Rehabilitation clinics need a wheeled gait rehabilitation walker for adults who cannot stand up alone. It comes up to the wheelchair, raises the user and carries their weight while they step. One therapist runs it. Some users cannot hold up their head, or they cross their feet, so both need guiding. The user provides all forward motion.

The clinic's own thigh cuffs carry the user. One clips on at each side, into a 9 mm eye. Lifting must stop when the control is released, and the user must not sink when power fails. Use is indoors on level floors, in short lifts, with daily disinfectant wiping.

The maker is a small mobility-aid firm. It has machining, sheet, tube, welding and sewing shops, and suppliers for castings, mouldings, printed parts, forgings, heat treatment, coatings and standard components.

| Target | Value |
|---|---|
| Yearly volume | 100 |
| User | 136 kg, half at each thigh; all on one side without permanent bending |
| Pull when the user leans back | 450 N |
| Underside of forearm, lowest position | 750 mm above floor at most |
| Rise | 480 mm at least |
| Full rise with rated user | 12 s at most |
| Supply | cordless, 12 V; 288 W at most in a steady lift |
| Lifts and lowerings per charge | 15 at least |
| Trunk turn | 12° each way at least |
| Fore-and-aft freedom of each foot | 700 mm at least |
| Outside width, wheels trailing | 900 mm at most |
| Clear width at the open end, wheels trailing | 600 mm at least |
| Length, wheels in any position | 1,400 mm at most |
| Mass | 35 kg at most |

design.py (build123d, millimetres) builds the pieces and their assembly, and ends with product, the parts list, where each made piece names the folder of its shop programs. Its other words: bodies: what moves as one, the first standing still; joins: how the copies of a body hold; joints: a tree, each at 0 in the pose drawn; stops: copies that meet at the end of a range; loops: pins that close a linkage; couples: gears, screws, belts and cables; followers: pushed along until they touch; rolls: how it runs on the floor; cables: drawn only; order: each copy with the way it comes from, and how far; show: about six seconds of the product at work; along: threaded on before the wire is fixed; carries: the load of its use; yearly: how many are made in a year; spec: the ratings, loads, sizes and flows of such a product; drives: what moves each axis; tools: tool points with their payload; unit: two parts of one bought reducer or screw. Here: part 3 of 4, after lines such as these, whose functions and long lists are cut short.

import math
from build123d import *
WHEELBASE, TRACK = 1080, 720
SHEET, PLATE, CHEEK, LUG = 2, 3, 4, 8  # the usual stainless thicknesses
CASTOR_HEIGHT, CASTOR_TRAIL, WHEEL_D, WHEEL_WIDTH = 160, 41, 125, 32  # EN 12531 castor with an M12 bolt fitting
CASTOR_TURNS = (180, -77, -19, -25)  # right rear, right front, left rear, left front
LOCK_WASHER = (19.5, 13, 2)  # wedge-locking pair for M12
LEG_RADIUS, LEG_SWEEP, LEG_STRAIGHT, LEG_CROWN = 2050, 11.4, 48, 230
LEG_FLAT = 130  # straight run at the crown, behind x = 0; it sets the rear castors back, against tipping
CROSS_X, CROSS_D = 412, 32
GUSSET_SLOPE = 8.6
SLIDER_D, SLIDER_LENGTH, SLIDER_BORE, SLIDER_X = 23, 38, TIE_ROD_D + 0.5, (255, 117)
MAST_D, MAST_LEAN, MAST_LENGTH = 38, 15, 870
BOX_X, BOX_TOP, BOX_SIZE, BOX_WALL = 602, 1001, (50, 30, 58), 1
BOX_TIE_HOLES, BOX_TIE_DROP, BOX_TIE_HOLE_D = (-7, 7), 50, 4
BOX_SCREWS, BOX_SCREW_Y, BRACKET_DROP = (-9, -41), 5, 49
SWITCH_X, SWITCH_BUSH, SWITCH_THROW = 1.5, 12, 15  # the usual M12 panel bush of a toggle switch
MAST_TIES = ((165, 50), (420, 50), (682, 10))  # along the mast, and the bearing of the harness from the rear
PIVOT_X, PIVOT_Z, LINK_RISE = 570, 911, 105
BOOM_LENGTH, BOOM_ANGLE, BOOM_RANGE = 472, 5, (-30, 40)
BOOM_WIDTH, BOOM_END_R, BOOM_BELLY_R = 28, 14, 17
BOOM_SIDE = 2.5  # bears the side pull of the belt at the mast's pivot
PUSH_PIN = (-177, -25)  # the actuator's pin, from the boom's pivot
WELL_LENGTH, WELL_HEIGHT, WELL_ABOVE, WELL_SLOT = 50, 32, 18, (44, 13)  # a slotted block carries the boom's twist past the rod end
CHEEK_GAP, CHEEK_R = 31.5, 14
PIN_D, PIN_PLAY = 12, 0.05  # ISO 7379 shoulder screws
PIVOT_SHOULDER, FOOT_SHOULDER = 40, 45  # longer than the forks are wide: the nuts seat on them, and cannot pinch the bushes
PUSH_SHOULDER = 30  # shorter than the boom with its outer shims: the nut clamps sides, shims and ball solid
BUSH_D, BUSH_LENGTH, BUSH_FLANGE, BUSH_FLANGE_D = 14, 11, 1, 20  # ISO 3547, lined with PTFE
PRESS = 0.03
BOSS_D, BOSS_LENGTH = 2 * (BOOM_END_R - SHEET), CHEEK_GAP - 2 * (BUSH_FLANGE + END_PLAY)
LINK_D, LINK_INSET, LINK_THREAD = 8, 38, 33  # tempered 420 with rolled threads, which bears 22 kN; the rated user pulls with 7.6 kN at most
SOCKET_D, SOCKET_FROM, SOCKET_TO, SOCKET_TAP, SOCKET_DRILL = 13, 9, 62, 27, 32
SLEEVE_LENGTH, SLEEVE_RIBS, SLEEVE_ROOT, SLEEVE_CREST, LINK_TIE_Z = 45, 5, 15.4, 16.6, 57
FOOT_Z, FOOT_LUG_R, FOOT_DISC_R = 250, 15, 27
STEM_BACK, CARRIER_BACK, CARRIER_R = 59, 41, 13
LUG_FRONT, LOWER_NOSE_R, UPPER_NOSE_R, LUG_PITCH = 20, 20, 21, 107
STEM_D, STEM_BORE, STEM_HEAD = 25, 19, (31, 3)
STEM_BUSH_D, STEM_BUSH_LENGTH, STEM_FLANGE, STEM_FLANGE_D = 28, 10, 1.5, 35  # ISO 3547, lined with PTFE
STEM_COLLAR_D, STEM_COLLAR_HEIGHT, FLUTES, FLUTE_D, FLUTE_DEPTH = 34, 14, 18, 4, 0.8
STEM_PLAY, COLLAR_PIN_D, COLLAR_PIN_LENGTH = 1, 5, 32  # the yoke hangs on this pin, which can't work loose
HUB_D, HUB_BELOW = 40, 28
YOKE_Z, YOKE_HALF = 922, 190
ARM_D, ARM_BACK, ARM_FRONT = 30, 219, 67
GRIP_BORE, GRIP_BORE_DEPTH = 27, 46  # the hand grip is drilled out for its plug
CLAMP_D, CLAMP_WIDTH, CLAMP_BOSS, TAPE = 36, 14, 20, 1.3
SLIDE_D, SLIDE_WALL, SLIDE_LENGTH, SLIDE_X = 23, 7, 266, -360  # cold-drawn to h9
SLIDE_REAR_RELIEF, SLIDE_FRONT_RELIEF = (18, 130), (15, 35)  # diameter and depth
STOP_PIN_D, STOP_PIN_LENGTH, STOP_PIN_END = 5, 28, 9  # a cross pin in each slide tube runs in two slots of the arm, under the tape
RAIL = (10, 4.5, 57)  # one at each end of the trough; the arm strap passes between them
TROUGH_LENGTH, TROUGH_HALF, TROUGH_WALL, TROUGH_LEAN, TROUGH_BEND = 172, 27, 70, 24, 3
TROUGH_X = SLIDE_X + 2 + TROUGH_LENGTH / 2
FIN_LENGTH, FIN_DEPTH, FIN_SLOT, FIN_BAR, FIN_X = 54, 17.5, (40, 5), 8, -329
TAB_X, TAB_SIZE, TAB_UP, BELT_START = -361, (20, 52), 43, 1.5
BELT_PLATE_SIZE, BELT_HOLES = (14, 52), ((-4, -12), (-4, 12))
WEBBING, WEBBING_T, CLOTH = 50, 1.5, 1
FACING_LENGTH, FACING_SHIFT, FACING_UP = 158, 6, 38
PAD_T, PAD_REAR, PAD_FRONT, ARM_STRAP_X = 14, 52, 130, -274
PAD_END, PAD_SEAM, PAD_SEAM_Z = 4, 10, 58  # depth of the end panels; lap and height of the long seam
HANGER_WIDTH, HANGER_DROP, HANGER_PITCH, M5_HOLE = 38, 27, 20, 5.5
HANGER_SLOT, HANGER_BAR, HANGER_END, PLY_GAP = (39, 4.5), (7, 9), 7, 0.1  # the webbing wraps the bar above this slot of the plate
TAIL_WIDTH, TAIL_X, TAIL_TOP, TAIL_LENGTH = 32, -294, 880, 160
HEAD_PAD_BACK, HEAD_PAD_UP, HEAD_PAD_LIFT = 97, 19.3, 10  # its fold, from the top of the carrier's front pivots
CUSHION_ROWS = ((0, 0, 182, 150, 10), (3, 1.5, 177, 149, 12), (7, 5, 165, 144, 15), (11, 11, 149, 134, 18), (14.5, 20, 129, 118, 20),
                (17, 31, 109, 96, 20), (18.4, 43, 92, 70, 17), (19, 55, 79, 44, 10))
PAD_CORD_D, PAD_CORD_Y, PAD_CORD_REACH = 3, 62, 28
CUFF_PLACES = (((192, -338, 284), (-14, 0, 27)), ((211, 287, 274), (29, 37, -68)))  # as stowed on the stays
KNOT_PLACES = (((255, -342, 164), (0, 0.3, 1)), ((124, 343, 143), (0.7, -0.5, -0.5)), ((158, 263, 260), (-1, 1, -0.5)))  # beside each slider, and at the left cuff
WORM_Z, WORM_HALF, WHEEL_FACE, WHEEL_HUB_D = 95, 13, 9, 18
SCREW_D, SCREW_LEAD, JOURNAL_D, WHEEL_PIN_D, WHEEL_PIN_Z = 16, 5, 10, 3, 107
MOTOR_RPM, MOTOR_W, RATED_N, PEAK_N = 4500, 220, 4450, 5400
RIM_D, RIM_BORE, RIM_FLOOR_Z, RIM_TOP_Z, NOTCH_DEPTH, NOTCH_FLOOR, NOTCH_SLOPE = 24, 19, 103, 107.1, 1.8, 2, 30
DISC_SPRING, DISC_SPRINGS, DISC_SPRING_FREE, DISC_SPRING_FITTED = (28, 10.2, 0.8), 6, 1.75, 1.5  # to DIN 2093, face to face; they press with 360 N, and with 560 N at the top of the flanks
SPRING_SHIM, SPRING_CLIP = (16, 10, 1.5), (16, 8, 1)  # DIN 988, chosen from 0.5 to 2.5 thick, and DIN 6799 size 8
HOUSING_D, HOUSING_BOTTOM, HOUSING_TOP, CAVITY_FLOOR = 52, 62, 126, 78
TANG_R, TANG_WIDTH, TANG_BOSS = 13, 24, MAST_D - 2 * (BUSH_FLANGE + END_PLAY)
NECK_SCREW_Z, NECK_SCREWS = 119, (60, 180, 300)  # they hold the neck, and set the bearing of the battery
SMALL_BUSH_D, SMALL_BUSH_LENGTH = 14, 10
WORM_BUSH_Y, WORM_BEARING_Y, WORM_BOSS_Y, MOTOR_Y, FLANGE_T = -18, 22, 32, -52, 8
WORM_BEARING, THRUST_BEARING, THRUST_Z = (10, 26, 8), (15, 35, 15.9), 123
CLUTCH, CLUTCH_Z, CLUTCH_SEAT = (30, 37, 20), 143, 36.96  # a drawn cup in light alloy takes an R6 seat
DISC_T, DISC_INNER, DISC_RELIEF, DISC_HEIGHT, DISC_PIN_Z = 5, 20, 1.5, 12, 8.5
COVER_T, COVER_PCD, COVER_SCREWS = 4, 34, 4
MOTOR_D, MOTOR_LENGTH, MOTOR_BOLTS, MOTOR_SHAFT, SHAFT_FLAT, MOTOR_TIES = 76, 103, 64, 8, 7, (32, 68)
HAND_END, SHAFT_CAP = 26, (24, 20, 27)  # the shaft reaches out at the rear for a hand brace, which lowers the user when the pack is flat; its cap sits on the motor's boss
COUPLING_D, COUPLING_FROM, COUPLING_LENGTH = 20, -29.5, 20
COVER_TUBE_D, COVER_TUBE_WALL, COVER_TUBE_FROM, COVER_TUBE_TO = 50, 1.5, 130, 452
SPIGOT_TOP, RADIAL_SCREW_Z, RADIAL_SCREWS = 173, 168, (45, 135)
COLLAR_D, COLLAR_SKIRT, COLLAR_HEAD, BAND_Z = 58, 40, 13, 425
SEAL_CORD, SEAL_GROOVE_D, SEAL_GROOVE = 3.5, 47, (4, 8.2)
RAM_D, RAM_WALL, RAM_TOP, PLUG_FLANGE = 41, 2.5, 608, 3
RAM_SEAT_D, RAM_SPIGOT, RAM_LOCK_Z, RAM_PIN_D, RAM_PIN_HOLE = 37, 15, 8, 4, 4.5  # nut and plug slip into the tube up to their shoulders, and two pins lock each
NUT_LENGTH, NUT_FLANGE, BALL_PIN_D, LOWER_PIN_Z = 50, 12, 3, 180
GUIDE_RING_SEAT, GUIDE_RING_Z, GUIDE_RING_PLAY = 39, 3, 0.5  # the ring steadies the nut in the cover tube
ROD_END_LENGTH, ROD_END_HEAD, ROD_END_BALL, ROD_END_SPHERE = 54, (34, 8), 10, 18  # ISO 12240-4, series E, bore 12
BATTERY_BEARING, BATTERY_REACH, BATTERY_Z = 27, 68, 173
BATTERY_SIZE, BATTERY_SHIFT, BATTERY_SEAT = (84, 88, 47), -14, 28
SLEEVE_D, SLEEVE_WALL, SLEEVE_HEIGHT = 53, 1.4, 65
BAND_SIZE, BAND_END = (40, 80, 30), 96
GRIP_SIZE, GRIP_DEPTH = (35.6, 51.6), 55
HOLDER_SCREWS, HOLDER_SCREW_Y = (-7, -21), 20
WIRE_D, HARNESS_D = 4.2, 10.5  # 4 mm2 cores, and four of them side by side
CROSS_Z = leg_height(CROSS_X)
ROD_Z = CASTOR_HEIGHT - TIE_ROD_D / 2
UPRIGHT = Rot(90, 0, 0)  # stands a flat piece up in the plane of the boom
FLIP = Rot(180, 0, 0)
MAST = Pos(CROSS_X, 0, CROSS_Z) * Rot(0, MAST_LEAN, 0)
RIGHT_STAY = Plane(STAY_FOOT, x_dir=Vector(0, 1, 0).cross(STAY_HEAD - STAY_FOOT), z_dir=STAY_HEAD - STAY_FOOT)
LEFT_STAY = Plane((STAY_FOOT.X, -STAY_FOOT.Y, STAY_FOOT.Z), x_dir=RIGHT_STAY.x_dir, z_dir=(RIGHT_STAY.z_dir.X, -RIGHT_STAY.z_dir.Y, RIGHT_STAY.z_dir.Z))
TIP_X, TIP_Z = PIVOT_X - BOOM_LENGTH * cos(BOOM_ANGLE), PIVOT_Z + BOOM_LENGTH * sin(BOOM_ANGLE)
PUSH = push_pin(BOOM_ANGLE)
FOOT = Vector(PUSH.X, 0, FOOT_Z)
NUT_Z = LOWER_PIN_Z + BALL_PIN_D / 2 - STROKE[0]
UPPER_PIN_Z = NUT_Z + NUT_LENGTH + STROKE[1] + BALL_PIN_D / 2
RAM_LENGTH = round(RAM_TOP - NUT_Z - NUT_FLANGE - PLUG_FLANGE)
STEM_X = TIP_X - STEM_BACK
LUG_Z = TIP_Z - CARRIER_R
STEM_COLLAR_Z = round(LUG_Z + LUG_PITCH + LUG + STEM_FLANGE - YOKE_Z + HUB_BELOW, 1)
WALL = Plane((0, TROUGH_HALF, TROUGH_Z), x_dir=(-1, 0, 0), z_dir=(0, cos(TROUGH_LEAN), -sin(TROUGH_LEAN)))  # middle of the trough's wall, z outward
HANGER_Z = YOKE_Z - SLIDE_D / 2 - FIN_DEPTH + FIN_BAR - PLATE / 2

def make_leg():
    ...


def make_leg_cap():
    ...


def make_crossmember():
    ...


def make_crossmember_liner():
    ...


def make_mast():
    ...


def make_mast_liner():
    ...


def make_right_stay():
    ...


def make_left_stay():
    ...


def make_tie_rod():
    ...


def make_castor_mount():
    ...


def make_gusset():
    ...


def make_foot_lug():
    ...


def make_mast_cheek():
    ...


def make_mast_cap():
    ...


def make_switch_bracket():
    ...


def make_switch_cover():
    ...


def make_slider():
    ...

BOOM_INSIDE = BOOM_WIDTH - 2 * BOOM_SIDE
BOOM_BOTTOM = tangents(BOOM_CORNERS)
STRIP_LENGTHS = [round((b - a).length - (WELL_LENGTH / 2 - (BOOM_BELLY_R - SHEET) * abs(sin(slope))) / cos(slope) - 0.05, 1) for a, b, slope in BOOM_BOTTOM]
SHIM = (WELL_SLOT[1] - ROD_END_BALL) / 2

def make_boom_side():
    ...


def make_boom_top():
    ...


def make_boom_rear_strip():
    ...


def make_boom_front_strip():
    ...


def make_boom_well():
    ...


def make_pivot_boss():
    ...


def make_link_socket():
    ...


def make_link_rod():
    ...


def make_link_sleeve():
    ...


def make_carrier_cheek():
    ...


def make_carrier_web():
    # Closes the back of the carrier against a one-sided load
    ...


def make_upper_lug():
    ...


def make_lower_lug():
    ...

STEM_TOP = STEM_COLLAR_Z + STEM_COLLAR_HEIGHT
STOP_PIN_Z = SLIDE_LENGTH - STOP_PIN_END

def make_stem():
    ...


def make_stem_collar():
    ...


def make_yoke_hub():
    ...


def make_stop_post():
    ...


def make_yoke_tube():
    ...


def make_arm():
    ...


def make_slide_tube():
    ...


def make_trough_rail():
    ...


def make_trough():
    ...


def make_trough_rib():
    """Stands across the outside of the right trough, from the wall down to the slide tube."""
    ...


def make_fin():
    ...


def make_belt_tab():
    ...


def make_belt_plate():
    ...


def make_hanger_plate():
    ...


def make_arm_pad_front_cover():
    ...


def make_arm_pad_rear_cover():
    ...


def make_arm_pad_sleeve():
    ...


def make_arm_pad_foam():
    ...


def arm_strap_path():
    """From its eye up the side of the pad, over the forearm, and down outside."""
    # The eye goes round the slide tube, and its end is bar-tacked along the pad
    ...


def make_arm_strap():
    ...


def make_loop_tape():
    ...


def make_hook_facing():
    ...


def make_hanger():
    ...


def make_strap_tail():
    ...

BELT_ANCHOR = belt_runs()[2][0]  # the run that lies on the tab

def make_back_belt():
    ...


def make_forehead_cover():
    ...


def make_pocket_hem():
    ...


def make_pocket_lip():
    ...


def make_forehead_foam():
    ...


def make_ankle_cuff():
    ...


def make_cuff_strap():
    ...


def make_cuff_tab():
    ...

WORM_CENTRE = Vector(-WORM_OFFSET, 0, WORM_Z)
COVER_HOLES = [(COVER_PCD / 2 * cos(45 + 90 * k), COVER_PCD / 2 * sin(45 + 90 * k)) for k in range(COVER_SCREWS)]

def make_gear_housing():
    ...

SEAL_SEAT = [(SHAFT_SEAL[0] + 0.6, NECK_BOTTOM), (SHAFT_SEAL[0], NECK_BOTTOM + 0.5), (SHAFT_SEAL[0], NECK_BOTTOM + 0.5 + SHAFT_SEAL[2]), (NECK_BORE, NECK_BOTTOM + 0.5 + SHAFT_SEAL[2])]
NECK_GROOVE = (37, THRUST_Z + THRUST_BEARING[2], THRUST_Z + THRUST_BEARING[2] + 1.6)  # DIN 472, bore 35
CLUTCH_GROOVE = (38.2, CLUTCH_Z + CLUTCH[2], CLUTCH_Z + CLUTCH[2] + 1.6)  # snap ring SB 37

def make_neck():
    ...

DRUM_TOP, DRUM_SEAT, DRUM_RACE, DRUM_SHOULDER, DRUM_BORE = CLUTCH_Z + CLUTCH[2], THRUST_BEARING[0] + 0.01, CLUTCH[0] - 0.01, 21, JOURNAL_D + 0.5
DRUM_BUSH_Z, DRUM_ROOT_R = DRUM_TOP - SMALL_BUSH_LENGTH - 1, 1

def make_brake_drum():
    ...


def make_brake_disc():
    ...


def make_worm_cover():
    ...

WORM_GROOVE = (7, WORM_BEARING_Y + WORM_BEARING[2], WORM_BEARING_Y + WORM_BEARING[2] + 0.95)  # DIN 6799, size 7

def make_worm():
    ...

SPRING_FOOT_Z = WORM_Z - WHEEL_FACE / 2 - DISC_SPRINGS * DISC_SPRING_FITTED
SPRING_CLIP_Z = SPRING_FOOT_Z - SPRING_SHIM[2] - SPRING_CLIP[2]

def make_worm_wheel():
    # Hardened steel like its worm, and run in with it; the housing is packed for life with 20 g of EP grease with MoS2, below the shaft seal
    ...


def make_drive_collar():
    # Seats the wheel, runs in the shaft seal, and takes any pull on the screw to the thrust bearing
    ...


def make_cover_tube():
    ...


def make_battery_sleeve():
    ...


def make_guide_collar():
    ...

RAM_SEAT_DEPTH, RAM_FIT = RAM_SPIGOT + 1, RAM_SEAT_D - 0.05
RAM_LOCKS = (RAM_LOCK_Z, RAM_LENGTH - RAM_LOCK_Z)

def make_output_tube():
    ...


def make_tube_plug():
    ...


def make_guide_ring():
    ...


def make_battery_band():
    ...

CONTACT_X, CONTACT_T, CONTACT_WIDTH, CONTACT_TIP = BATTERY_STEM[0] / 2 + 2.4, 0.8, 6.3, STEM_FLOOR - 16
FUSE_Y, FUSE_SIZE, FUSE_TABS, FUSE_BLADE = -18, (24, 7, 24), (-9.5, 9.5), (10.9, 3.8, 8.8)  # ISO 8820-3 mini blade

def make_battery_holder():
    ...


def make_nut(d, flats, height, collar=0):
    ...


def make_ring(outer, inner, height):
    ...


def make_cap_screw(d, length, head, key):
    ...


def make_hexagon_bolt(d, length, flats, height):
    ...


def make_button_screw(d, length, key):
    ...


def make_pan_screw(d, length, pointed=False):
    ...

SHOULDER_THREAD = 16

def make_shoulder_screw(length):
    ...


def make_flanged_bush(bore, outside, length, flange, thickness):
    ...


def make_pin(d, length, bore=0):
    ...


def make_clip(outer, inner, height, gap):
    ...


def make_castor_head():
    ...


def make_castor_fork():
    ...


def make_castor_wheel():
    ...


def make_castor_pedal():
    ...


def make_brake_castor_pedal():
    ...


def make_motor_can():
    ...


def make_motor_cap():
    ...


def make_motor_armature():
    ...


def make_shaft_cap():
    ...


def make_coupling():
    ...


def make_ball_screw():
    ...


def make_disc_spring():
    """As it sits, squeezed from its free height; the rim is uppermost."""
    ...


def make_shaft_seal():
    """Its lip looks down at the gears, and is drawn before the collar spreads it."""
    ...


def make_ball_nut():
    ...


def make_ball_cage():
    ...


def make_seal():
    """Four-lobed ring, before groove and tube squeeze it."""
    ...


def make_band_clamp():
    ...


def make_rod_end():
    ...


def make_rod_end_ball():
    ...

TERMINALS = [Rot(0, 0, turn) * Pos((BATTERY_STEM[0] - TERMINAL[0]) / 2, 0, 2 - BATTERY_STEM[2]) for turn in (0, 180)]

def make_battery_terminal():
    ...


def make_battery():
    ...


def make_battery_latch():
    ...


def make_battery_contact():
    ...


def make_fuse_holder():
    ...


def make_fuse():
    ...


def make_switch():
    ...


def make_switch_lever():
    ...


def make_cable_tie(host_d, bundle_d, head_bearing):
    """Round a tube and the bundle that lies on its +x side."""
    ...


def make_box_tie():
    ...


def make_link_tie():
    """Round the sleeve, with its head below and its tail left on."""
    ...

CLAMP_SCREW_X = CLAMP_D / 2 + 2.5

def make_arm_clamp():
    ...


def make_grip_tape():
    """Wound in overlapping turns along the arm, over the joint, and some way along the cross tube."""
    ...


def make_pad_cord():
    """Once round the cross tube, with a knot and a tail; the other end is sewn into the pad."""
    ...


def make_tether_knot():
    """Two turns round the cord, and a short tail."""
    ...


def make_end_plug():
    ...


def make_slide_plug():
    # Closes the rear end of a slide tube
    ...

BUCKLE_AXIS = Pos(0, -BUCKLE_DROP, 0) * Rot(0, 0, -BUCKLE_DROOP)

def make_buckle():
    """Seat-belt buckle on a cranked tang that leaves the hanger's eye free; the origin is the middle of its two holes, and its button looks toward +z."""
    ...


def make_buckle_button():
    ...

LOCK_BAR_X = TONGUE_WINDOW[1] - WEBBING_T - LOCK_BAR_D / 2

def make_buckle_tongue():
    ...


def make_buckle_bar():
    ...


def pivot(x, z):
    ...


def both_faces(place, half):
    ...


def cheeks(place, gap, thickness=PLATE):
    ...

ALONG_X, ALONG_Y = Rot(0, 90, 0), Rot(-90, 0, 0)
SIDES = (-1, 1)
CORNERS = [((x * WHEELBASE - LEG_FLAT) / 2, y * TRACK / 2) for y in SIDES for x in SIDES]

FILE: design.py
LEG_ENDS = [Pos((x - 1) * LEG_FLAT / 2, y * TRACK / 2, LEG_CROWN - LEG_RADIUS) * Rot(0, 0, 90 - 90 * x) * Rot(0, LEG_SWEEP, 0) * Pos(LEG_STRAIGHT - SHEET, 0, LEG_RADIUS) * ALONG_X
            for y in SIDES for x in SIDES]
CROSS = Pos(CROSS_X, 0, CROSS_Z) * Rot(0, LEG_SWEEP, 0)
CASTORS = [Pos(x, y, 0) * Rot(0, 0, turn) for (x, y), turn in zip(CORNERS, CASTOR_TURNS)]
REAR_CASTORS, FRONT_CASTORS = CASTORS[::2], CASTORS[1::2]
GUSSETS = [Pos(CROSS_X, -TRACK / 2, CROSS_Z) * Rot(0, GUSSET_SLOPE, 0) * Pos(0, 0, CROSS_D / 2 + SHEET) * Rot(0, 180, 0),
           Pos(CROSS_X, TRACK / 2, CROSS_Z) * Rot(0, GUSSET_SLOPE, 0) * Pos(0, 0, CROSS_D / 2) * Rot(0, 0, 180)]
BOX = Pos(BOX_X, -CHEEK_GAP / 2 - CHEEK - BOX_SIZE[1] / 2, BOX_TOP - CHEEK)
SWITCH = BOX * Pos(SWITCH_X, 0, 0)
HARNESS = [MAST * Pos(0, 0, along) * Rot(0, 0, 180 + bearing) for along, bearing in MAST_TIES]
CUFFS = [Pos(*at) * Rot(*turn) * Plane((0, 0, 0), x_dir=(0, 0, 1), z_dir=(0, 1, 0)).location for at, turn in CUFF_PLACES]
KNOTS = [Plane(at, z_dir=heading).location for at, heading in KNOT_PLACES]
BOOM = pivot(PIVOT_X, PIVOT_Z) * Rot(0, 0, -BOOM_ANGLE)
LINK = pivot(PIVOT_X, PIVOT_Z + LINK_RISE) * Rot(0, 0, -BOOM_ANGLE)
LINK_ENDS = [LINK * Rot(0, -90, 0) * Rot(0, 0, 90), LINK * Pos(-BOOM_LENGTH, 0, 0) * ALONG_X * Rot(0, 0, 90)]
CARRIER = pivot(TIP_X, TIP_Z)
PIVOTS = [pivot(PIVOT_X, PIVOT_Z), CARRIER, pivot(PIVOT_X, PIVOT_Z + LINK_RISE), pivot(TIP_X, TIP_Z + LINK_RISE)]
FOOT_PIN, PUSH_PLACE = pivot(FOOT.X, FOOT_Z), pivot(PUSH.X, PUSH.Z)
HEADS = [*[place * FLIP * Pos(0, 0, CHEEK_GAP / 2 + CHEEK) for place in PIVOTS], FOOT_PIN * FLIP * Pos(0, 0, MAST_D / 2 + PLATE), PUSH_PLACE * FLIP * Pos(0, 0, BOOM_WIDTH / 2 + SHIM)]
NUT_SEATS = [head * Pos(0, 0, -grip) * FLIP for head, grip in zip(HEADS, [*[PIVOT_SHOULDER] * 4, FOOT_SHOULDER, BOOM_WIDTH + 2 * SHIM])]
HEAD_PAD = Pos(TIP_X - HEAD_PAD_BACK, 0, TIP_Z + LINK_RISE + CARRIER_R + HEAD_PAD_UP)
CUSHIONS = [HEAD_PAD * Pos(-0.5, 0, -0.5 - CUSHION_ROWS[0][2]) * Rot(0, -90, 0), HEAD_PAD]  # behind the carrier, and on top of it
HUB = Pos(STEM_X, 0, YOKE_Z - HUB_BELOW)
ARMS = [Pos(STEM_X, side * YOKE_HALF, YOKE_Z) * ALONG_X * Rot(0, 0, 90 + 90 * side) for side in SIDES]
CLAMPS = [Pos(STEM_X - ARM_BACK, side * YOKE_HALF, YOKE_Z) * ALONG_X * Rot(0, 0, 90 * side) for side in SIDES]
TROUGHS = [Pos(TROUGH_X, side * YOKE_HALF, YOKE_Z) * Rot(0, 0, 90 - 90 * side) for side in SIDES]
PADS = [Pos(ARM_STRAP_X, side * YOKE_HALF, YOKE_Z) for side in SIDES]
TAB = TROUGHS[0] * WALL.location * Pos(TAB_X - TROUGH_X, TAB_UP, SHEET / 2)
BELT = TAB * Pos(BELT_START, 0, PLATE + WEBBING_T / 2) * Rot(0, 180, 0) * BELT_ANCHOR.inverse()
RIB = TROUGHS[0] * Pos(TROUGH_X - TAB_X - TAB_SIZE[0] / 2 - PLATE, 0, 0) * Plane.YZ.location
HANGER_Y = YOKE_HALF - (WEBBING_T + PLY_GAP) / 2  # where the loop hangs centred on its fin
HANGERS = [pivot(FIN_X, HANGER_Z - HANGER_DROP) * Pos(0, 0, -side * HANGER_Y) for side in SIDES]
HANGER_BOLTS = [place * Pos(x * HANGER_PITCH / 2, 0, 0) for place in HANGERS for x in SIDES]
HANGER_FACE = PLATE / 2 + 2 * WEBBING_T + PLY_GAP
BUCKLE = HANGERS[1] * Pos(0, 0, -HANGER_FACE)
ACTUATOR = Pos(FOOT)
WORM = ACTUATOR * Pos(WORM_CENTRE) * ALONG_Y
MOTOR = ACTUATOR * Pos(WORM_CENTRE + (0, MOTOR_Y, 0)) * UPRIGHT
RAM = ACTUATOR * Pos(0, 0, NUT_Z + NUT_FLANGE) * Rot(0, 0, 90)
BAND = ACTUATOR * Pos(0, 0, BATTERY_Z) * Rot(0, 0, BATTERY_BEARING)
HOLDER = BAND * Pos(0, -BATTERY_REACH, 0)
BATTERY = HOLDER * Pos(0, 0, BATTERY_SEAT)

if __name__ == "__main__":
    leg, mount, tie_rod, gusset, foot_lug, mast_cheek = make_leg(), make_castor_mount(), make_tie_rod(), make_gusset(), make_foot_lug(), make_mast_cheek()
    castor_head, castor_fork, castor_wheel, castor_pedal = make_castor_head(), make_castor_fork(), make_castor_wheel(), make_castor_pedal()
    castor_screw, slider, mast_tie, motor_tie = make_hexagon_bolt(12, 20, 18, 7.5), make_slider(), make_cable_tie(MAST_D, HARNESS_D, 120), make_cable_tie(MOTOR_D, 2 * WIRE_D + 0.6, -25)
    cuff, cuff_strap, cuff_tab = make_ankle_cuff(), make_cuff_strap(), make_cuff_tab()
    boom_side, boss, socket, link_sleeve, link_nut = make_boom_side(), make_pivot_boss(), make_link_socket(), make_link_sleeve(), make_nut(8, 13, 4)
    bush, stem_bush = make_flanged_bush(PIN_D, BUSH_D, BUSH_LENGTH, BUSH_FLANGE_D, BUSH_FLANGE), make_flanged_bush(STEM_D, STEM_BUSH_D, STEM_BUSH_LENGTH, STEM_FLANGE_D, STEM_FLANGE)
    pivot_bolt, pivot_washer, pivot_nut, shim = make_shoulder_screw(PIVOT_SHOULDER), make_ring(20, 10.5, 2), make_nut(10, 16, 8.4, 3), make_ring(18, PIN_D, SHIM)
    carrier_cheek, yoke_tube, arm = make_carrier_cheek(), make_yoke_tube(), make_arm()
    tape, end_plug, clamp, clamp_screw = make_grip_tape(), make_end_plug(), make_arm_clamp(), make_cap_screw(5, 20, 8.5, 4)
    slide_tube, rail, trough, fin, facing = make_slide_tube(), make_trough_rail(), make_trough(), make_fin(), make_hook_facing()
    pad_front, pad_rear, pad_foam, arm_strap = make_arm_pad_front_cover(), make_arm_pad_rear_cover(), make_arm_pad_foam(), make_arm_strap()
    hanger_plate, strap_screw, strap_washer, strap_nut = make_hanger_plate(), make_button_screw(5, 20, 3), make_ring(10, 5.3, 1), make_nut(5, 8, 4.7, 1.5)
    small_bush, ball_pin = make_ring(SMALL_BUSH_D + PRESS, JOURNAL_D, SMALL_BUSH_LENGTH), make_pin(BALL_PIN_D, 22)
    cover_screw, motor_bolt, tube_screw, holder_screw = make_cap_screw(3, 10, 5.5, 2.5), make_pan_screw(5, 110), make_button_screw(4, 8, 2.5), make_pan_screw(2.9, 9.5, True)
    forehead_foam, forehead_cover = make_forehead_foam(), make_forehead_cover()
    slide_plug, castor_washer, belt_screw, ram_pin = make_slide_plug(), make_ring(*LOCK_WASHER), make_button_screw(5, 16, 3), make_pin(RAM_PIN_D, 6, 2.4)
    leg_cap, brake_pedal, hanger, pad_sleeve = make_leg_cap(), make_brake_castor_pedal(), make_hanger(), make_arm_pad_sleeve()
    stop_pin, disc_spring, neck_screw = make_pin(STOP_PIN_D, STOP_PIN_LENGTH, 3), make_disc_spring(), make_button_screw(4, 12, 2.5)
    loop_tape, terminal, knot = make_loop_tape(), make_battery_terminal(), make_tether_knot()
    latch, contact, box_screw, pad_cord = make_battery_latch(), make_battery_contact(), make_button_screw(4, 6, 2.5), make_pad_cord()

    assembly = Compound(children=[
        CROSS * ALONG_Y * make_crossmember(),  # Crossmember-1
        CROSS * ALONG_Y * make_crossmember_liner(),  # Crossmember liner-1
        *[Pos(0, side * TRACK / 2, LEG_CROWN - LEG_RADIUS) * leg for side in SIDES],  # Leg
        *[place * leg_cap for place in LEG_ENDS],  # Leg cap
        *[Pos(x, y, CASTOR_HEIGHT) * Rot(0, 0, 0 if x > 0 else 180) * mount for x, y in CORNERS],  # Castor mount
        *[Pos(-LEG_FLAT / 2, side * TRACK / 2, ROD_Z) * ALONG_X * tie_rod for side in SIDES],  # Tie rod
        *[place * gusset for place in GUSSETS],  # Gusset
        *[place * foot_lug for place in cheeks(pivot(CROSS_X, CROSS_Z), MAST_D)],  # Foot lug
        MAST * make_mast(),  # Mast-1
        MAST * make_mast_liner(),  # Mast liner-1
        MAST * Pos(0, 0, MAST_LENGTH) * make_mast_cap(),  # Mast cap-1
        RIGHT_STAY.location * make_right_stay(),  # Right stay-1
        LEFT_STAY.location * make_left_stay(),  # Left stay-1
        *[place * mast_cheek for place in cheeks(PIVOTS[0], CHEEK_GAP, CHEEK)],  # Mast cheek
        BOX * make_switch_bracket(),  # Switch bracket-1
        BOX * make_switch_cover(),  # Switch cover-1
        *[BOX * Pos(-BOX_SIZE[0] / 2, BOX_SCREW_Y, z) * Rot(0, -90, 0) * box_screw for z in BOX_SCREWS],  # Box screw
        SWITCH * make_switch(),  # Switch-1
        SWITCH * Pos(0, 0, 7) * make_switch_lever(),  # Switch lever-1
        SWITCH * Pos(0, 0, CHEEK) * make_nut(SWITCH_BUSH, 14, 2.5),  # Switch nut-1
        BOX * Pos(0, BOX_WALL - BOX_SIZE[1] / 2, -BOX_TIE_DROP) * make_box_tie(),  # Box tie-1
        *[place * mast_tie for place in HARNESS],  # Mast tie
        *[place * castor_head for place in FRONT_CASTORS],  # Castor head
        *[place * castor_fork for place in FRONT_CASTORS],  # Castor fork
        *[place * castor_pedal for place in FRONT_CASTORS],  # Castor pedal
        *[place * pivot(CASTOR_TRAIL, WHEEL_D / 2) * castor_wheel for place in FRONT_CASTORS],  # Castor wheel
        *[place * castor_head for place in REAR_CASTORS],  # Brake castor head
        *[place * castor_fork for place in REAR_CASTORS],  # Brake castor fork
        *[place * brake_pedal for place in REAR_CASTORS],  # Brake castor pedal
        *[place * pivot(CASTOR_TRAIL, WHEEL_D / 2) * castor_wheel for place in REAR_CASTORS],  # Brake castor wheel
        *[Pos(x, y, CASTOR_HEIGHT + CHEEK) * castor_washer for x, y in CORNERS],  # Castor lock washer
        *[Pos(x, y, CASTOR_HEIGHT + CHEEK + LOCK_WASHER[2]) * castor_screw for x, y in CORNERS],  # Castor screw
        *[Pos(x, side * TRACK / 2, ROD_Z) * ALONG_X * slider for x, side in zip(SLIDER_X, SIDES)],  # Slider
        *[place * cuff for place in CUFFS],  # Ankle cuff
        *[place * knot for place in KNOTS],  # Tether knot
        *[place * cuff_strap for place in CUFFS],  # Cuff strap
        *[place * Pos(14, 0, 0) * cuff_tab for place in CUFFS],  # Cuff tab

        *[place * boom_side for place in cheeks(BOOM, BOOM_INSIDE, BOOM_SIDE)],  # Boom side
        BOOM * Pos(-BOOM_LENGTH, BOOM_END_R, 0) * UPRIGHT * make_boom_top(),  # Boom top-1
        BOOM * Pos(BOOM_BOTTOM[0][0]) * Rot(0, 0, BOOM_BOTTOM[0][2]) * ALONG_Y * make_boom_rear_strip(),  # Boom rear strip-1
        BOOM * Pos(BOOM_BOTTOM[1][1]) * Rot(0, 0, BOOM_BOTTOM[1][2]) * Pos(-STRIP_LENGTHS[1], 0, 0) * ALONG_Y * make_boom_front_strip(),  # Boom front strip-1
        BOOM * Pos(PUSH_PIN[0], PUSH_PIN[1] + WELL_ABOVE, 0) * ALONG_Y * make_boom_well(),  # Boom well-1
        *[place * boss for place in PIVOTS],  # Pivot boss
        *[face * bush for place in PIVOTS for face in both_faces(place, BOSS_LENGTH / 2)],  # Pivot bush

        *[face * bush for face in both_faces(FOOT_PIN, TANG_BOSS / 2)],  # Pivot bush
        *[place * socket for place in LINK_ENDS],  # Link socket
        *[place * Pos(0, 0, SOCKET_TO - SLEEVE_LENGTH) * link_sleeve for place in LINK_ENDS],  # Link sleeve
        *[place * Pos(0, 0, SOCKET_TO) * link_nut for place in LINK_ENDS],  # Link nut
        LINK_ENDS[1] * Pos(0, 0, LINK_TIE_Z) * make_link_tie(),  # Link tie-1
        LINK_ENDS[0] * Pos(0, 0, LINK_INSET) * make_link_rod(),  # Link rod-1
        *[place * pivot_bolt for place in HEADS[:4]],  # Pivot bolt
        HEADS[4] * make_shoulder_screw(FOOT_SHOULDER),  # Foot bolt-1
        HEADS[5] * make_shoulder_screw(PUSH_SHOULDER),  # Rod end bolt-1
        NUT_SEATS[4] * FLIP * make_ring(18, PIN_D, 0.5),  # Foot shim-1
        *[place * pivot_washer for place in NUT_SEATS],  # Pivot washer
        *[place * Pos(0, 0, 2) * pivot_nut for place in NUT_SEATS],  # Pivot nut
        *[face * shim for width in (ROD_END_BALL, BOOM_WIDTH) for face in both_faces(PUSH_PLACE, width / 2)],  # Shim

        *[place * carrier_cheek for place in cheeks(CARRIER, CHEEK_GAP, CHEEK)],  # Carrier cheek
        Pos(STEM_X, 0, LUG_Z + 0.2) * make_lower_lug(),  # Lower lug-1
        Pos(STEM_X, 0, LUG_Z + LUG_PITCH) * make_upper_lug(),  # Upper lug-1
        Pos(TIP_X - CARRIER_BACK, 0, LUG_Z + LUG_PITCH) * ALONG_X * make_carrier_web(),  # Carrier web-1
        *[place * stem_bush for place in (Pos(STEM_X, 0, LUG_Z + 0.2) * FLIP, Pos(STEM_X, 0, LUG_Z + LUG_PITCH + LUG))],  # Stem bush
        *[place * forehead_foam for place in CUSHIONS],  # Forehead foam
        *[face * forehead_cover for place in CUSHIONS for face in both_faces(place, 0)],  # Forehead cover
        CUSHIONS[0] * FLIP * make_pocket_hem(),  # Pocket hem-1
        CUSHIONS[0] * FLIP * make_pocket_lip(),  # Pocket lip-1
        *[pivot(STEM_X, YOKE_Z) * Pos(0, 0, -side * PAD_CORD_Y) * pad_cord for side in SIDES],  # Pad cord

        HUB * make_stem(),  # Stem-1
        HUB * Pos(0, 0, STEM_COLLAR_Z) * make_stem_collar(),  # Stem collar-1
        HUB * Pos(-COLLAR_PIN_LENGTH / 2, 0, STEM_TOP - STEM_COLLAR_HEIGHT / 2) * ALONG_X * make_pin(COLLAR_PIN_D, COLLAR_PIN_LENGTH, 3),  # Collar pin-1
        HUB * make_yoke_hub(),  # Yoke hub-1
        Pos(STEM_X, 0, LUG_Z + LUG - STEM_PLAY) * make_stop_post(),  # Stop post-1
        *[Pos(STEM_X, 0, YOKE_Z) * Rot(-90 * side, 0, 0) * yoke_tube for side in SIDES],  # Yoke tube
        *[Pos(STEM_X, side * YOKE_HALF, YOKE_Z) * ALONG_X * Rot(0, 0, 90 * side) * arm for side in SIDES],  # Arm
        *[place * tape for place in ARMS],  # Grip tape
        *[place * Pos(0, 0, ARM_FRONT) * end_plug for place in ARMS],  # End plug
        *[place * clamp for place in CLAMPS],  # Arm clamp
        *[place * Pos(CLAMP_SCREW_X, CLAMP_BOSS / 2, CLAMP_WIDTH / 2) * ALONG_Y * clamp_screw for place in CLAMPS],  # Clamp screw
        *[Pos(SLIDE_X, side * YOKE_HALF, YOKE_Z) * ALONG_X * slide_tube for side in SIDES],  # Slide tube
        *[Pos(SLIDE_X + STOP_PIN_Z, side * YOKE_HALF - STOP_PIN_LENGTH / 2, YOKE_Z) * ALONG_Y * stop_pin for side in SIDES],  # Slide pin
        *[Pos(SLIDE_X, side * YOKE_HALF, YOKE_Z) * Rot(0, -90, 0) * slide_plug for side in SIDES],  # Slide plug
        *[place * Pos(x, 0, SLIDE_D / 2) * rail for place in TROUGHS for x in (-TROUGH_LENGTH / 2, TROUGH_LENGTH / 2 - RAIL[2])],  # Trough rail
        *[place * trough for place in TROUGHS],  # Trough
        RIB * make_trough_rib(),  # Trough rib-1
        *[pivot(FIN_X, YOKE_Z - SLIDE_D / 2) * Pos(0, 0, -side * YOKE_HALF - PLATE / 2) * fin for side in SIDES],  # Fin
        *[place * WALL.location * Pos(-FACING_SHIFT * side, FACING_UP, SHEET / 2) * facing for place, side in zip(TROUGHS, SIDES)],  # Hook facing
        *[place * Pos(PAD_FRONT - PAD_END, 0, 0) * pad_front for place in PADS],  # Arm pad front cover
        *[place * Pos(PAD_END - PAD_REAR, 0, 0) * pad_rear for place in PADS],  # Arm pad rear cover
        *[place * Pos((PAD_FRONT - PAD_REAR) / 2, 0, 0) * pad_sleeve for place in PADS],  # Arm pad sleeve
        *[place * Pos((PAD_FRONT - PAD_REAR) / 2, 0, 0) * pad_foam for place in PADS],  # Arm pad foam
        *[place * Rot(0, 0, 90 - 90 * side) * arm_strap for place, side in zip(PADS, SIDES)],  # Arm strap
        *[place * Rot(0, 0, 90 - 90 * side) * loop_tape for place, side in zip(PADS, SIDES)],  # Loop tape
        Pos(TAIL_X, YOKE_HALF + arm_strap_path()[-1][0] + WEBBING_T, TAIL_TOP) * make_strap_tail(),  # Strap tail-1
        *[Pos(FIN_X, side * HANGER_Y, HANGER_Z) * Rot(0, 0, 90 + 90 * side) * hanger for side in SIDES],  # Hanger
        *[place * Pos(0, 0, -PLATE / 2) * hanger_plate for place in HANGERS],  # Hanger plate
        TAB * make_belt_tab(),  # Belt tab-1
        BELT * make_back_belt(),  # Back belt-1
        TAB * Pos(0, 0, PLATE + WEBBING_T) * make_belt_plate(),  # Belt plate-1
        *[place * FLIP * Pos(0, 0, HANGER_FACE + under) * strap_screw for place, under in zip(HANGER_BOLTS, (1, 1, SHEET, SHEET))],  # Strap screw
        *[TAB * Pos(x, y, 2 * (PLATE + WEBBING_T)) * belt_screw for x, y in BELT_HOLES],  # Belt screw
        *[place * Pos(0, 0, HANGER_FACE) * strap_washer for place in HANGER_BOLTS],  # Strap washer
        *[place * FLIP * Pos(0, 0, HANGER_FACE) * strap_washer for place in HANGER_BOLTS[:2]],  # Strap washer
        *[place * Pos(0, 0, HANGER_FACE + 1) * strap_nut for place in HANGER_BOLTS],  # Strap nut
        *[TAB * Pos(x, y, 0) * FLIP * strap_nut for x, y in BELT_HOLES],  # Strap nut
        BUCKLE * make_buckle(),  # Buckle-1
        BUCKLE * BUCKLE_AXIS * Pos(76, 0, 14) * make_buckle_button(),  # Buckle button-1
        BUCKLE * BUCKLE_AXIS * make_buckle_tongue(),  # Buckle tongue-1
        BUCKLE * BUCKLE_AXIS * Pos(LOCK_BAR_X, 0, 0) * make_buckle_bar(),  # Buckle bar-1

        ACTUATOR * make_gear_housing(),  # Gear housing-1
        ACTUATOR * make_neck(),  # Neck-1
        *[ACTUATOR * Rot(0, 0, turn) * Pos(HOUSING_D / 2, 0, NECK_SCREW_Z) * ALONG_X * neck_screw for turn in NECK_SCREWS],  # Neck screw
        ACTUATOR * Pos(0, 0, CAVITY_FLOOR - SMALL_BUSH_LENGTH) * small_bush,  # Shaft bush-1
        WORM * Pos(0, 0, WORM_BUSH_Y - SMALL_BUSH_LENGTH) * small_bush,  # Shaft bush-2
        ACTUATOR * Pos(0, 0, DRUM_BUSH_Z) * small_bush,  # Shaft bush-3
        WORM * make_worm(),  # Worm-1
        WORM * Pos(0, 0, WORM_BEARING_Y) * make_ring(15.1, WORM_BEARING[0], WORM_BEARING[2]),  # Worm bearing inner ring-1
        WORM * Pos(0, 0, WORM_BEARING_Y) * make_ring(WORM_BEARING[1], 15.3, WORM_BEARING[2]),  # Worm bearing outer ring-1
        WORM * Pos(0, 0, WORM_GROOVE[1]) * make_clip(14, WORM_GROOVE[0], 0.9, 5.8),  # Worm clip-1
        WORM * Pos(0, 0, WORM_BOSS_Y) * make_worm_cover(),  # Worm cover-1
        *[WORM * Pos(x, y, WORM_BOSS_Y + COVER_T) * cover_screw for x, y in COVER_HOLES],  # Cover screw
        WORM * Pos(0, 0, COUPLING_FROM) * make_coupling(),  # Coupling-1
        MOTOR * make_motor_can(),  # Motor can-1
        MOTOR * make_motor_cap(),  # Motor cap-1
        MOTOR * make_motor_armature(),  # Motor armature-1
        MOTOR * Pos(0, 0, MOTOR_LENGTH + 4) * make_shaft_cap(),  # Shaft cap-1
        *[MOTOR * Pos(0, side * MOTOR_BOLTS / 2, MOTOR_LENGTH) * motor_bolt for side in SIDES],  # Motor bolt
        *[MOTOR * Pos(0, 0, z) * motor_tie for z in MOTOR_TIES],  # Motor tie
        ACTUATOR * make_ball_screw(),  # Ball screw-1
        ACTUATOR * Pos(0, 0, WORM_Z) * make_worm_wheel(),  # Worm wheel-1
        ACTUATOR * Pos(0, 0, RIM_FLOOR_Z) * make_drive_collar(),  # Drive collar-1
        ACTUATOR * Pos(0, -RIM_D / 2, WHEEL_PIN_Z) * ALONG_Y * make_pin(WHEEL_PIN_D, RIM_D),  # Wheel pin-1
        *[ACTUATOR * Pos(0, 0, SPRING_FOOT_Z + (k + 0.5) * DISC_SPRING_FITTED) * Rot(180 * k, 0, 0) * disc_spring for k in range(DISC_SPRINGS)],  # Disc spring
        ACTUATOR * Pos(0, 0, SPRING_FOOT_Z - SPRING_SHIM[2]) * make_ring(*SPRING_SHIM),  # Spring shim-1
        ACTUATOR * Pos(0, 0, SPRING_CLIP_Z) * make_clip(*SPRING_CLIP, 6.5),  # Spring clip-1
        ACTUATOR * Pos(0, 0, SEAL_SEAT[1][1]) * make_shaft_seal(),  # Shaft seal-1
        ACTUATOR * Pos(0, -WHEEL_HUB_D / 2, DRUM_TOP + DISC_PIN_Z) * ALONG_Y * make_pin(WHEEL_PIN_D, WHEEL_HUB_D, 1.8),  # Disc pin-1
        ACTUATOR * Pos(0, 0, DRUM_TOP) * make_brake_disc(),  # Brake disc-1
        ACTUATOR * make_brake_drum(),  # Brake drum-1
        ACTUATOR * Pos(0, 0, CLUTCH_Z) * make_ring(CLUTCH[1] + PRESS, CLUTCH[0], CLUTCH[2]),  # Roller clutch-1
        ACTUATOR * Pos(0, 0, THRUST_Z) * make_ring(22, THRUST_BEARING[0], THRUST_BEARING[2]),  # Thrust bearing inner ring-1
        ACTUATOR * Pos(0, 0, THRUST_Z) * make_ring(THRUST_BEARING[1], 22.2, THRUST_BEARING[2]),  # Thrust bearing outer ring-1
        ACTUATOR * Pos(0, 0, NECK_GROOVE[1]) * make_clip(NECK_GROOVE[0], 30.2, 1.5, 8),  # Thrust circlip-1
        ACTUATOR * Pos(0, 0, CLUTCH_GROOVE[1]) * make_clip(CLUTCH_GROOVE[0], 33.6, 1.5, 8),  # Clutch ring-1
        *[ACTUATOR * Pos(0, -11, z) * ALONG_Y * ball_pin for z in (LOWER_PIN_Z, UPPER_PIN_Z)],  # Stroke pin
        RAM * Pos(0, 0, -NUT_FLANGE) * make_ball_nut(),  # Ball nut-1
        ACTUATOR * Pos(0, 0, NUT_Z) * make_ball_cage(),  # Ball cage-1
        RAM * make_output_tube(),  # Output tube-1
        ACTUATOR * Pos(0, 0, NUT_Z + GUIDE_RING_Z) * make_guide_ring(),  # Guide ring-1
        *[RAM * Rot(0, 0, turn) * Pos(0, RAM_FIT / 2 - RAM_PIN_HOLE + 0.3, z) * ALONG_Y * ram_pin for z in RAM_LOCKS for turn in (0, 180)],  # Ram pin
        RAM * Pos(0, 0, RAM_LENGTH) * make_tube_plug(),  # Tube plug-1
        RAM * Pos(0, 0, RAM_LENGTH + PLUG_FLANGE) * make_nut(12, 18, 10.8),  # Jam nut-1
        PUSH_PLACE * make_rod_end(),  # Rod end-1
        PUSH_PLACE * make_rod_end_ball(),  # Rod end ball-1
        ACTUATOR * Pos(0, 0, COVER_TUBE_FROM) * make_cover_tube(),  # Cover tube-1
        *[ACTUATOR * Rot(0, 0, turn) * Pos(SLEEVE_D / 2, 0, RADIAL_SCREW_Z) * ALONG_X * tube_screw for turn in RADIAL_SCREWS],  # Tube screw
        ACTUATOR * Pos(0, 0, COVER_TUBE_TO) * make_guide_collar(),  # Guide collar-1
        ACTUATOR * Pos(0, 0, COVER_TUBE_TO + SEAL_GROOVE[0] + 0.3) * make_seal(),  # Seal-1
        ACTUATOR * Pos(0, 0, BAND_Z) * make_band_clamp(),  # Band clamp-1

        ACTUATOR * Pos(0, 0, COVER_TUBE_FROM) * make_battery_sleeve(),  # Battery sleeve-1
        BAND * make_battery_band(),  # Battery band-1
        HOLDER * make_battery_holder(),  # Battery holder-1
        *[HOLDER * Pos(BAND_SIZE[0] / 2, HOLDER_SCREW_Y, z) * ALONG_X * holder_screw for z in HOLDER_SCREWS],  # Holder screw
        *[HOLDER * Rot(0, 0, -90 * side) * Pos(0, CONTACT_X, 0) * contact for side in SIDES],  # Battery contact
        HOLDER * Pos(0, FUSE_Y, -GRIP_DEPTH) * make_fuse_holder(),  # Fuse holder-1
        HOLDER * Pos(0, FUSE_Y, -GRIP_DEPTH) * make_fuse(),  # Fuse-1
        BATTERY * make_battery(),  # Battery-1
        *[BATTERY * place * terminal for place in TERMINALS],  # Battery terminal
        *[BATTERY * Pos(0, BATTERY_SHIFT, 0) * Rot(0, 0, turn) * Pos(BATTERY_SIZE[0] / 2, 0, 0) * latch for turn in (0, 180)],  # Battery latch
    ])


# ================================================================ the product
def made(name, material, finish, **more):
    return {name: {"folder": name.lower().replace(" ", "_"), "material": material, "finish": finish, **more}}


def bought(name, what, finish=None, **more):
    return {name: {"bought": what, **({"finish": finish} if finish else {}), **more}}


def thread(male, d, pitch, start, end):
    return {"male": male, "d": d, "pitch": pitch, "from": start, "to": end}


def along_z(male, d, pitch, z0, z1):
    return thread(male, d, pitch, (0, 0, z0), (0, 0, z1))


def named(piece, *numbers):
    return [f"{piece}-{k}" for k in numbers]


def each(count, *pieces):
    return [f"{piece}-{k + 1}" for piece in pieces for k in range(count)]


def joined(how, first, *others):
    return [[first, other, how] for other in others]


def put(copies, way=None, travel=40, **more):
    return {"put": [copies] if isinstance(copies, str) else copies, **({"from": way, "travel": travel} if way is not None else {}), **more}


def point(place, *at):
    return (place * Pos(*at)).position


def way(place, *direction):
    return point(place, *direction) - place.position


UP, DOWN, FRONT, REAR, LEFT, RIGHT = (0, 0, 1), (0, 0, -1), (1, 0, 0), (-1, 0, 0), (0, 1, 0), (0, -1, 0)
STEEL, BRIGHT, ALUMINIUM, ZINC = "stainless steel 304", "stainless steel", "aluminium 6061-T6", "zinc steel"
DUPLEX = "stainless steel 1.4462"  # yields at 450 MPa, where welded 304 yields at 205
LIGHT_PIECES = ("Switch cover", "Battery sleeve", "Battery band")  # these bear little, and are 304
TEAL, WEBBING_BLACK, CORD_BLUE, CORD_TEAL = "#1c9fa0 fabric", "#1b1b1d fabric", "#4f9fe0 fabric", "#22b8b4 fabric"
CASTOR = "swivel castor 125 x 32 with bolt fitting M12 and direction lock, 100 kg"
BRAKE_CASTOR = "swivel castor 125 x 32 with bolt fitting M12 and total lock (wheel brake and swivel lock), 150 kg"
MOTOR_NAME = f"brushed DC motor 12 V {MOTOR_W} W, {MOTOR_RPM} rpm, {MOTOR_D} mm, short-time duty, shaft out at both ends"
BALL_SCREW = f"ball screw {SCREW_D} x {SCREW_LEAD} with freewheeling nut, ends machined"
BUCKLE_NAME = "seat-belt buckle with self-locking adjustable tongue, for 50 mm webbing"
SWITCH_NAME = "polarity-reversing toggle switch (on)-off-(on), spring centred, 12 V 30 A"
BATTERY_NAME = "NiMH battery pack 12 V 3 Ah, cordless-tool pod type"
FUSE_NAME = "mini blade fuse 30 A 32 V in its holder"
ROD_END = "rod end ISO 12240-4 E, bore 12, male M12, lined with PTFE"
THRUST_NAME = "double-row angular contact ball bearing 3202, 15 x 35 x 15.9"
STAINLESS_PIECES = ("Crossmember", "Crossmember liner", "Leg", "Leg cap", "Castor mount", "Tie rod", "Gusset", "Foot lug", "Mast", "Mast liner", "Mast cap", "Right stay", "Left stay", "Mast cheek",
                    "Switch bracket", "Switch cover", "Boom side", "Boom top", "Boom rear strip", "Boom front strip", "Boom well", "Pivot boss", "Carrier cheek", "Carrier web", "Lower lug", "Upper lug",
                    "Yoke hub", "Stop post", "Yoke tube", "Arm", "Slide tube", "Trough rail", "Trough", "Trough rib", "Fin", "Belt tab", "Battery sleeve", "Battery band")
LINK_LENGTH = BOOM_LENGTH - 2 * LINK_INSET

pieces = {
    **{name: piece for part in STAINLESS_PIECES for name, piece in made(part, STEEL if part in LIGHT_PIECES else DUPLEX, BRIGHT).items()},
    **made("Link socket", DUPLEX, BRIGHT, threads=[along_z(False, LINK_D, 1.25, SOCKET_TO, SOCKET_TO - SOCKET_TAP)]),
    **made("Link rod", "stainless steel 420", BRIGHT, threads=[along_z(True, LINK_D, 1.25, 0, LINK_THREAD), along_z(True, LINK_D, 1.25, LINK_LENGTH - LINK_THREAD, LINK_LENGTH)]),
    **made("Link sleeve", "acetal (POM)", "black plastic"),
    **made("Slider", "acetal (POM)", "black plastic"),
    **made("Stem", "stainless steel 420", BRIGHT),
    **made("Stem collar", "steel C45", "blackened steel"),
    **made("Hanger plate", STEEL, "dark grey paint"),
    **made("Belt plate", STEEL, "black paint"),
    **made("Forehead foam", "foam", "grey foam"),
    **made("Forehead cover", "fabric", "#35bdb9 fabric"),
    **made("Pocket hem", "fabric", "#35bdb9 fabric"),
    **made("Pocket lip", "fabric", "#35bdb9 fabric"),
    **made("Arm pad foam", "foam", "grey foam"),
    **made("Arm pad sleeve", "fabric", TEAL),
    **made("Arm pad front cover", "fabric", TEAL),
    **made("Arm pad rear cover", "fabric", TEAL),
    **{name: piece for part in ("Arm strap", "Loop tape", "Hook facing", "Strap tail", "Hanger", "Back belt", "Cuff strap")
       for name, piece in made(part, "fabric", WEBBING_BLACK).items()},
    **made("Ankle cuff", "fabric", "#a9a7a4 fabric"),
    **made("Cuff tab", "fabric", "#40464b fabric"),
    **made("Gear housing", "aluminium A356", "aluminium"),
    **made("Neck", ALUMINIUM, "aluminium"),
    **made("Brake drum", "case-hardening steel 16MnCr5", "steel"),

    **made("Brake disc", "phosphor bronze", "bronze"),
    **made("Worm", "case-hardening steel 16MnCr5", "steel"),
    **made("Worm wheel", "case-hardening steel 16MnCr5", "steel"),
    **made("Drive collar", "case-hardening steel 16MnCr5", "steel"),
    **made("Worm cover", ALUMINIUM, "aluminium"),
    **made("Cover tube", ALUMINIUM, "aluminium"),
    **made("Output tube", ALUMINIUM, "#17181a anodised"),
    **made("Tube plug", ALUMINIUM, "aluminium"),
    **made("Guide collar", "acetal (POM)", "black plastic"),
    **made("Guide ring", "acetal (POM)", "black plastic"),
    **made("Battery holder", "PA12", "#128a92 plastic"),

    **{name: piece for kind, what in (("Castor", CASTOR), ("Brake castor", BRAKE_CASTOR)) for name, piece in {
        **bought(f"{kind} head", what, ZINC, material="steel", grams=150, threads=[along_z(False, 12, 1.75, CASTOR_HEIGHT, 134)]),
        **bought(f"{kind} fork", what, ZINC, material="steel", grams=380),
        **bought(f"{kind} pedal", what, ZINC, material="steel", grams=90),
        **bought(f"{kind} wheel", what, "#7d8080 rubber", material="PA6", grams=280)}.items()},
    **bought("Castor screw", "ISO4017 M12x20", ZINC),
    **bought("Castor lock washer", "wedge-locking washer pair DIN 25201 for M12", ZINC, material="steel"),
    **{name: piece for part, length in (("Pivot bolt", PIVOT_SHOULDER), ("Foot bolt", FOOT_SHOULDER), ("Rod end bolt", PUSH_SHOULDER))
       for name, piece in bought(part, f"shoulder screw ISO 7379 12 x {length}, M10, 12.9", ZINC, material="steel",
                                 threads=[along_z(True, 10, 1.5, -length, -length - SHOULDER_THREAD)]).items()},
    **bought("Pivot washer", "ISO7089 M10", ZINC),
    **bought("Pivot nut", "ISO7040 M10", ZINC),
    **bought("Pivot bush", "flanged bush ISO 3547 12 x 14 x 12, PTFE lining on a bronze back", "bronze", material="phosphor bronze"),
    **bought("Stem bush", "flanged bush ISO 3547 25 x 28 x 11.5, PTFE lining on a bronze back", "bronze", material="phosphor bronze"),
    **bought("Shaft bush", "oil-impregnated bronze bush 10 x 14 x 10", "bronze", material="sintered bronze"),
    **bought("Shim", f"shim ring DIN 988 12 x 18 x {SHIM}", "steel", material="steel"),
    **bought("Foot shim", "shim ring DIN 988 12 x 18 x 0.5", "steel", material="steel"),
    **bought("Link nut", "ISO4035 M8", "blackened steel"),
    **bought("Jam nut", "ISO4032 M12", ZINC),
    **bought("Collar pin", f"spring pin ISO 8752 {COLLAR_PIN_D} x {COLLAR_PIN_LENGTH}", BRIGHT, material="stainless spring steel 301"),
    **bought("Slide pin", f"spring pin ISO 8752 {STOP_PIN_D} x {STOP_PIN_LENGTH}", BRIGHT, material="stainless spring steel 301"),
    **bought("Neck screw", "ISO7380 M4x12", ZINC),
    **bought("Roller clutch", "drawn-cup roller clutch HF3020, 30 x 37 x 20, 90 N m", "steel", material="bearing steel 100Cr6", grams=51),
    **bought("Wheel pin", f"hardened dowel pin ISO 8734 {WHEEL_PIN_D} x {RIM_D}", "steel", material="bearing steel 100Cr6"),
    **bought("Disc pin", f"spring pin ISO 8752 {WHEEL_PIN_D} x {WHEEL_HUB_D}", "blackened steel", material="spring steel"),
    **bought("Disc spring", f"disc spring DIN 2093, 28 x 10.2 x 0.8, free height {DISC_SPRING_FREE}", "blackened steel", material="spring steel"),
    **bought("Spring shim", f"shim ring DIN 988 10 x 16 x {SPRING_SHIM[2]}", "steel", material="steel"),
    **bought("Spring clip", "DIN6799 8"),
    **bought("Shaft seal", "radial shaft seal 18 x 26 x 4 NBR", "black rubber", material="rubber NBR"),
    **bought("Ram pin", "spring pin ISO 8752 4 x 6", "blackened steel", material="spring steel"),
    **bought("Stroke pin", "ISO2338 3x22"),
    **bought("Grip tape", "handlebar tape 30 mm, self-adhesive", "#2a2b2d rubber", material="foam", grams=25),
    **bought("Pad cord", "braided polyester cord 3 mm", CORD_BLUE, material="fabric"),
    **bought("Tether knot", "braided polyester cord 4 mm", CORD_TEAL, material="fabric"),
    **bought("Slide plug", f"tube insert {SLIDE_D} for bore {SLIDE_REAR_RELIEF[0]}", "light grey plastic", material="LDPE"),
    **bought("End plug", f"tube end plug for bore {GRIP_BORE}", "black rubber", material="rubber"),
    **bought("Arm clamp", "seat-post clamp 30 mm", "#17181a anodised", material="aluminium 6061-T6",
             threads=[thread(False, 5, 0.8, (CLAMP_SCREW_X, -1.5, CLAMP_WIDTH / 2), (CLAMP_SCREW_X, -CLAMP_BOSS / 2, CLAMP_WIDTH / 2))]),
    **bought("Clamp screw", "ISO4762 M5x20", "blackened steel"),
    **bought("Strap screw", "ISO7380 M5x20", ZINC),
    **bought("Belt screw", "ISO7380 M5x16", ZINC),
    **bought("Strap washer", "ISO7089 M5", ZINC),
    **bought("Strap nut", "ISO7040 M5", ZINC),
    **bought("Buckle", BUCKLE_NAME, "black plastic", material="steel", grams=130),
    **bought("Buckle button", BUCKLE_NAME, "light grey plastic", material="ABS", grams=4),
    **bought("Buckle tongue", BUCKLE_NAME, "dark grey plastic", material="steel", grams=70),
    **bought("Buckle bar", BUCKLE_NAME, ZINC, material="steel", grams=10),
    **bought("Motor can", MOTOR_NAME, "black paint", material="steel", grams=930),
    **bought("Motor cap", MOTOR_NAME, ZINC, material="steel", grams=110),
    **bought("Motor armature", MOTOR_NAME, "copper", material="steel", grams=700),
    **bought("Shaft cap", f"push-on end cap for {SHAFT_CAP[1]} mm, 25 deep", "black rubber", material="rubber"),
    **bought("Motor bolt", "motor through bolt M5 x 110, pan head", ZINC, material="steel", threads=[along_z(True, 5, 0.8, -110, -90)]),
    **bought("Coupling", "neoprene coupling with steel inserts, 20 x 20, D-bores 8", "black rubber", material="rubber CR", grams=18),
    **bought("Worm bearing inner ring", "BEARING 6000"),
    **bought("Worm bearing outer ring", "BEARING 6000"),
    **bought("Thrust bearing inner ring", THRUST_NAME, "steel", material="bearing steel 100Cr6", grams=22),
    **bought("Thrust bearing outer ring", THRUST_NAME, "steel", material="bearing steel 100Cr6", grams=44),
    **bought("Worm clip", "DIN6799 7"),
    **bought("Clutch ring", "snap ring for bores SB 37 x 1.5", "blackened steel", material="spring steel", flexible=True),
    **bought("Thrust circlip", "circlip DIN 472 35 x 1.5", "blackened steel", material="spring steel", flexible=True),
    **bought("Cover screw", "ISO4762 M3x10", ZINC),
    **bought("Tube screw", "ISO7380 M4x8", ZINC),
    **bought("Box screw", "ISO7380 M4x6", "blackened steel"),
    **bought("Holder screw", "TAPPING 2.9x9.5"),
    **bought("Ball screw", BALL_SCREW, "steel", material="hardened shaft steel", grams=470),
    **bought("Ball nut", BALL_SCREW, "steel", material="bearing steel 100Cr6", grams=210),
    **bought("Ball cage", BALL_SCREW, "brass", material="steel", grams=40),
    **bought("Rod end", ROD_END, ZINC, material="steel", grams=70, threads=[thread(True, 12, 1.75, (0, -ROD_END_LENGTH, 0), (0, -21, 0))]),
    **bought("Rod end ball", ROD_END, "steel", material="bearing steel 100Cr6", grams=10),
    **bought("Seal", "four-lobed ring 41 x 3.5 NBR", "black rubber", material="rubber NBR"),
    **bought("Band clamp", "worm-drive hose clamp 50-70 x 8", BRIGHT, material=STEEL, grams=20),
    **bought("Battery", BATTERY_NAME, "black plastic", material="ABS", grams=680),
    **bought("Battery terminal", BATTERY_NAME, "nickel", material="nickel silver"),
    **bought("Battery latch", BATTERY_NAME, "light grey plastic", material="acetal (POM)", grams=2, flexible=True),
    **bought("Battery contact", "battery spring contact 30 A with 6.3 mm tab", "nickel", material="phosphor bronze", flexible=True),
    **bought("Fuse holder", FUSE_NAME, "black plastic", material="PA6", grams=6),
    **bought("Fuse", FUSE_NAME, "green plastic", material="PA6", grams=1),
    **bought("Switch", SWITCH_NAME, "black plastic", material="bakelite", grams=35, threads=[along_z(True, SWITCH_BUSH, 0.75, 0, 11)]),
    **bought("Switch lever", SWITCH_NAME, "#d8281e plastic", material="brass", grams=5),
    **bought("Switch nut", "panel nut M12 x 0.75", "nickel", material="brass", threads=[along_z(False, SWITCH_BUSH, 0.75, 0, 2.5)]),
    **bought("Mast tie", "cable tie 4.8 x 200", "black plastic", material="PA6", flexible=True),
    **bought("Motor tie", "cable tie 4.8 x 300", "black plastic", material="PA6", flexible=True),
    **bought("Box tie", "cable tie 2.5 x 100", "black plastic", material="PA6", flexible=True),
    **bought("Link tie", "cable tie 2.5 x 100", "black plastic", material="PA6", flexible=True),
}

CORNER_NAMES = ("right rear", "right front", "left rear", "left front")
CASTOR_COPIES = [{part: f"{kind} {part}-{k}" for part in ("head", "fork", "wheel", "pedal")} for k in (1, 2) for kind in ("Brake castor", "Castor")]
HANDS = ((1, "right", RIGHT), (2, "left", LEFT))
BACK_CUSHION, TOP_CUSHION = ([f"Forehead foam-{k}", *named("Forehead cover", 2 * k - 1, 2 * k)] for k in (1, 2))
LUGS = each(1, "Lower lug", "Upper lug")
BUCKLE_PIECES = each(1, "Buckle", "Buckle button", "Buckle tongue", "Buckle bar")
MOTOR_PIECES = each(1, "Motor can", "Motor cap", "Motor armature")

bodies = {
    "frame": ["Crossmember-1"],
    "boom": each(2, "Boom side") + each(4, "Shim") + each(1, "Boom top", "Boom rear strip", "Boom front strip", "Boom well", "Rod end bolt", "Rod end ball")
            + named("Pivot boss", 1, 2) + named("Pivot bush", 1, 2, 3, 4) + ["Pivot washer-6", "Pivot nut-6"],
    "upper link": each(2, "Link socket", "Link sleeve", "Link nut") + each(1, "Link rod", "Link tie") + named("Pivot boss", 3, 4) + named("Pivot bush", 5, 6, 7, 8),
    "carrier": LUGS + ["Carrier web-1"] + each(2, "Carrier cheek", "Stem bush") + [copy for piece in ("Pivot bolt", "Pivot washer", "Pivot nut") for copy in named(piece, 2, 4)],
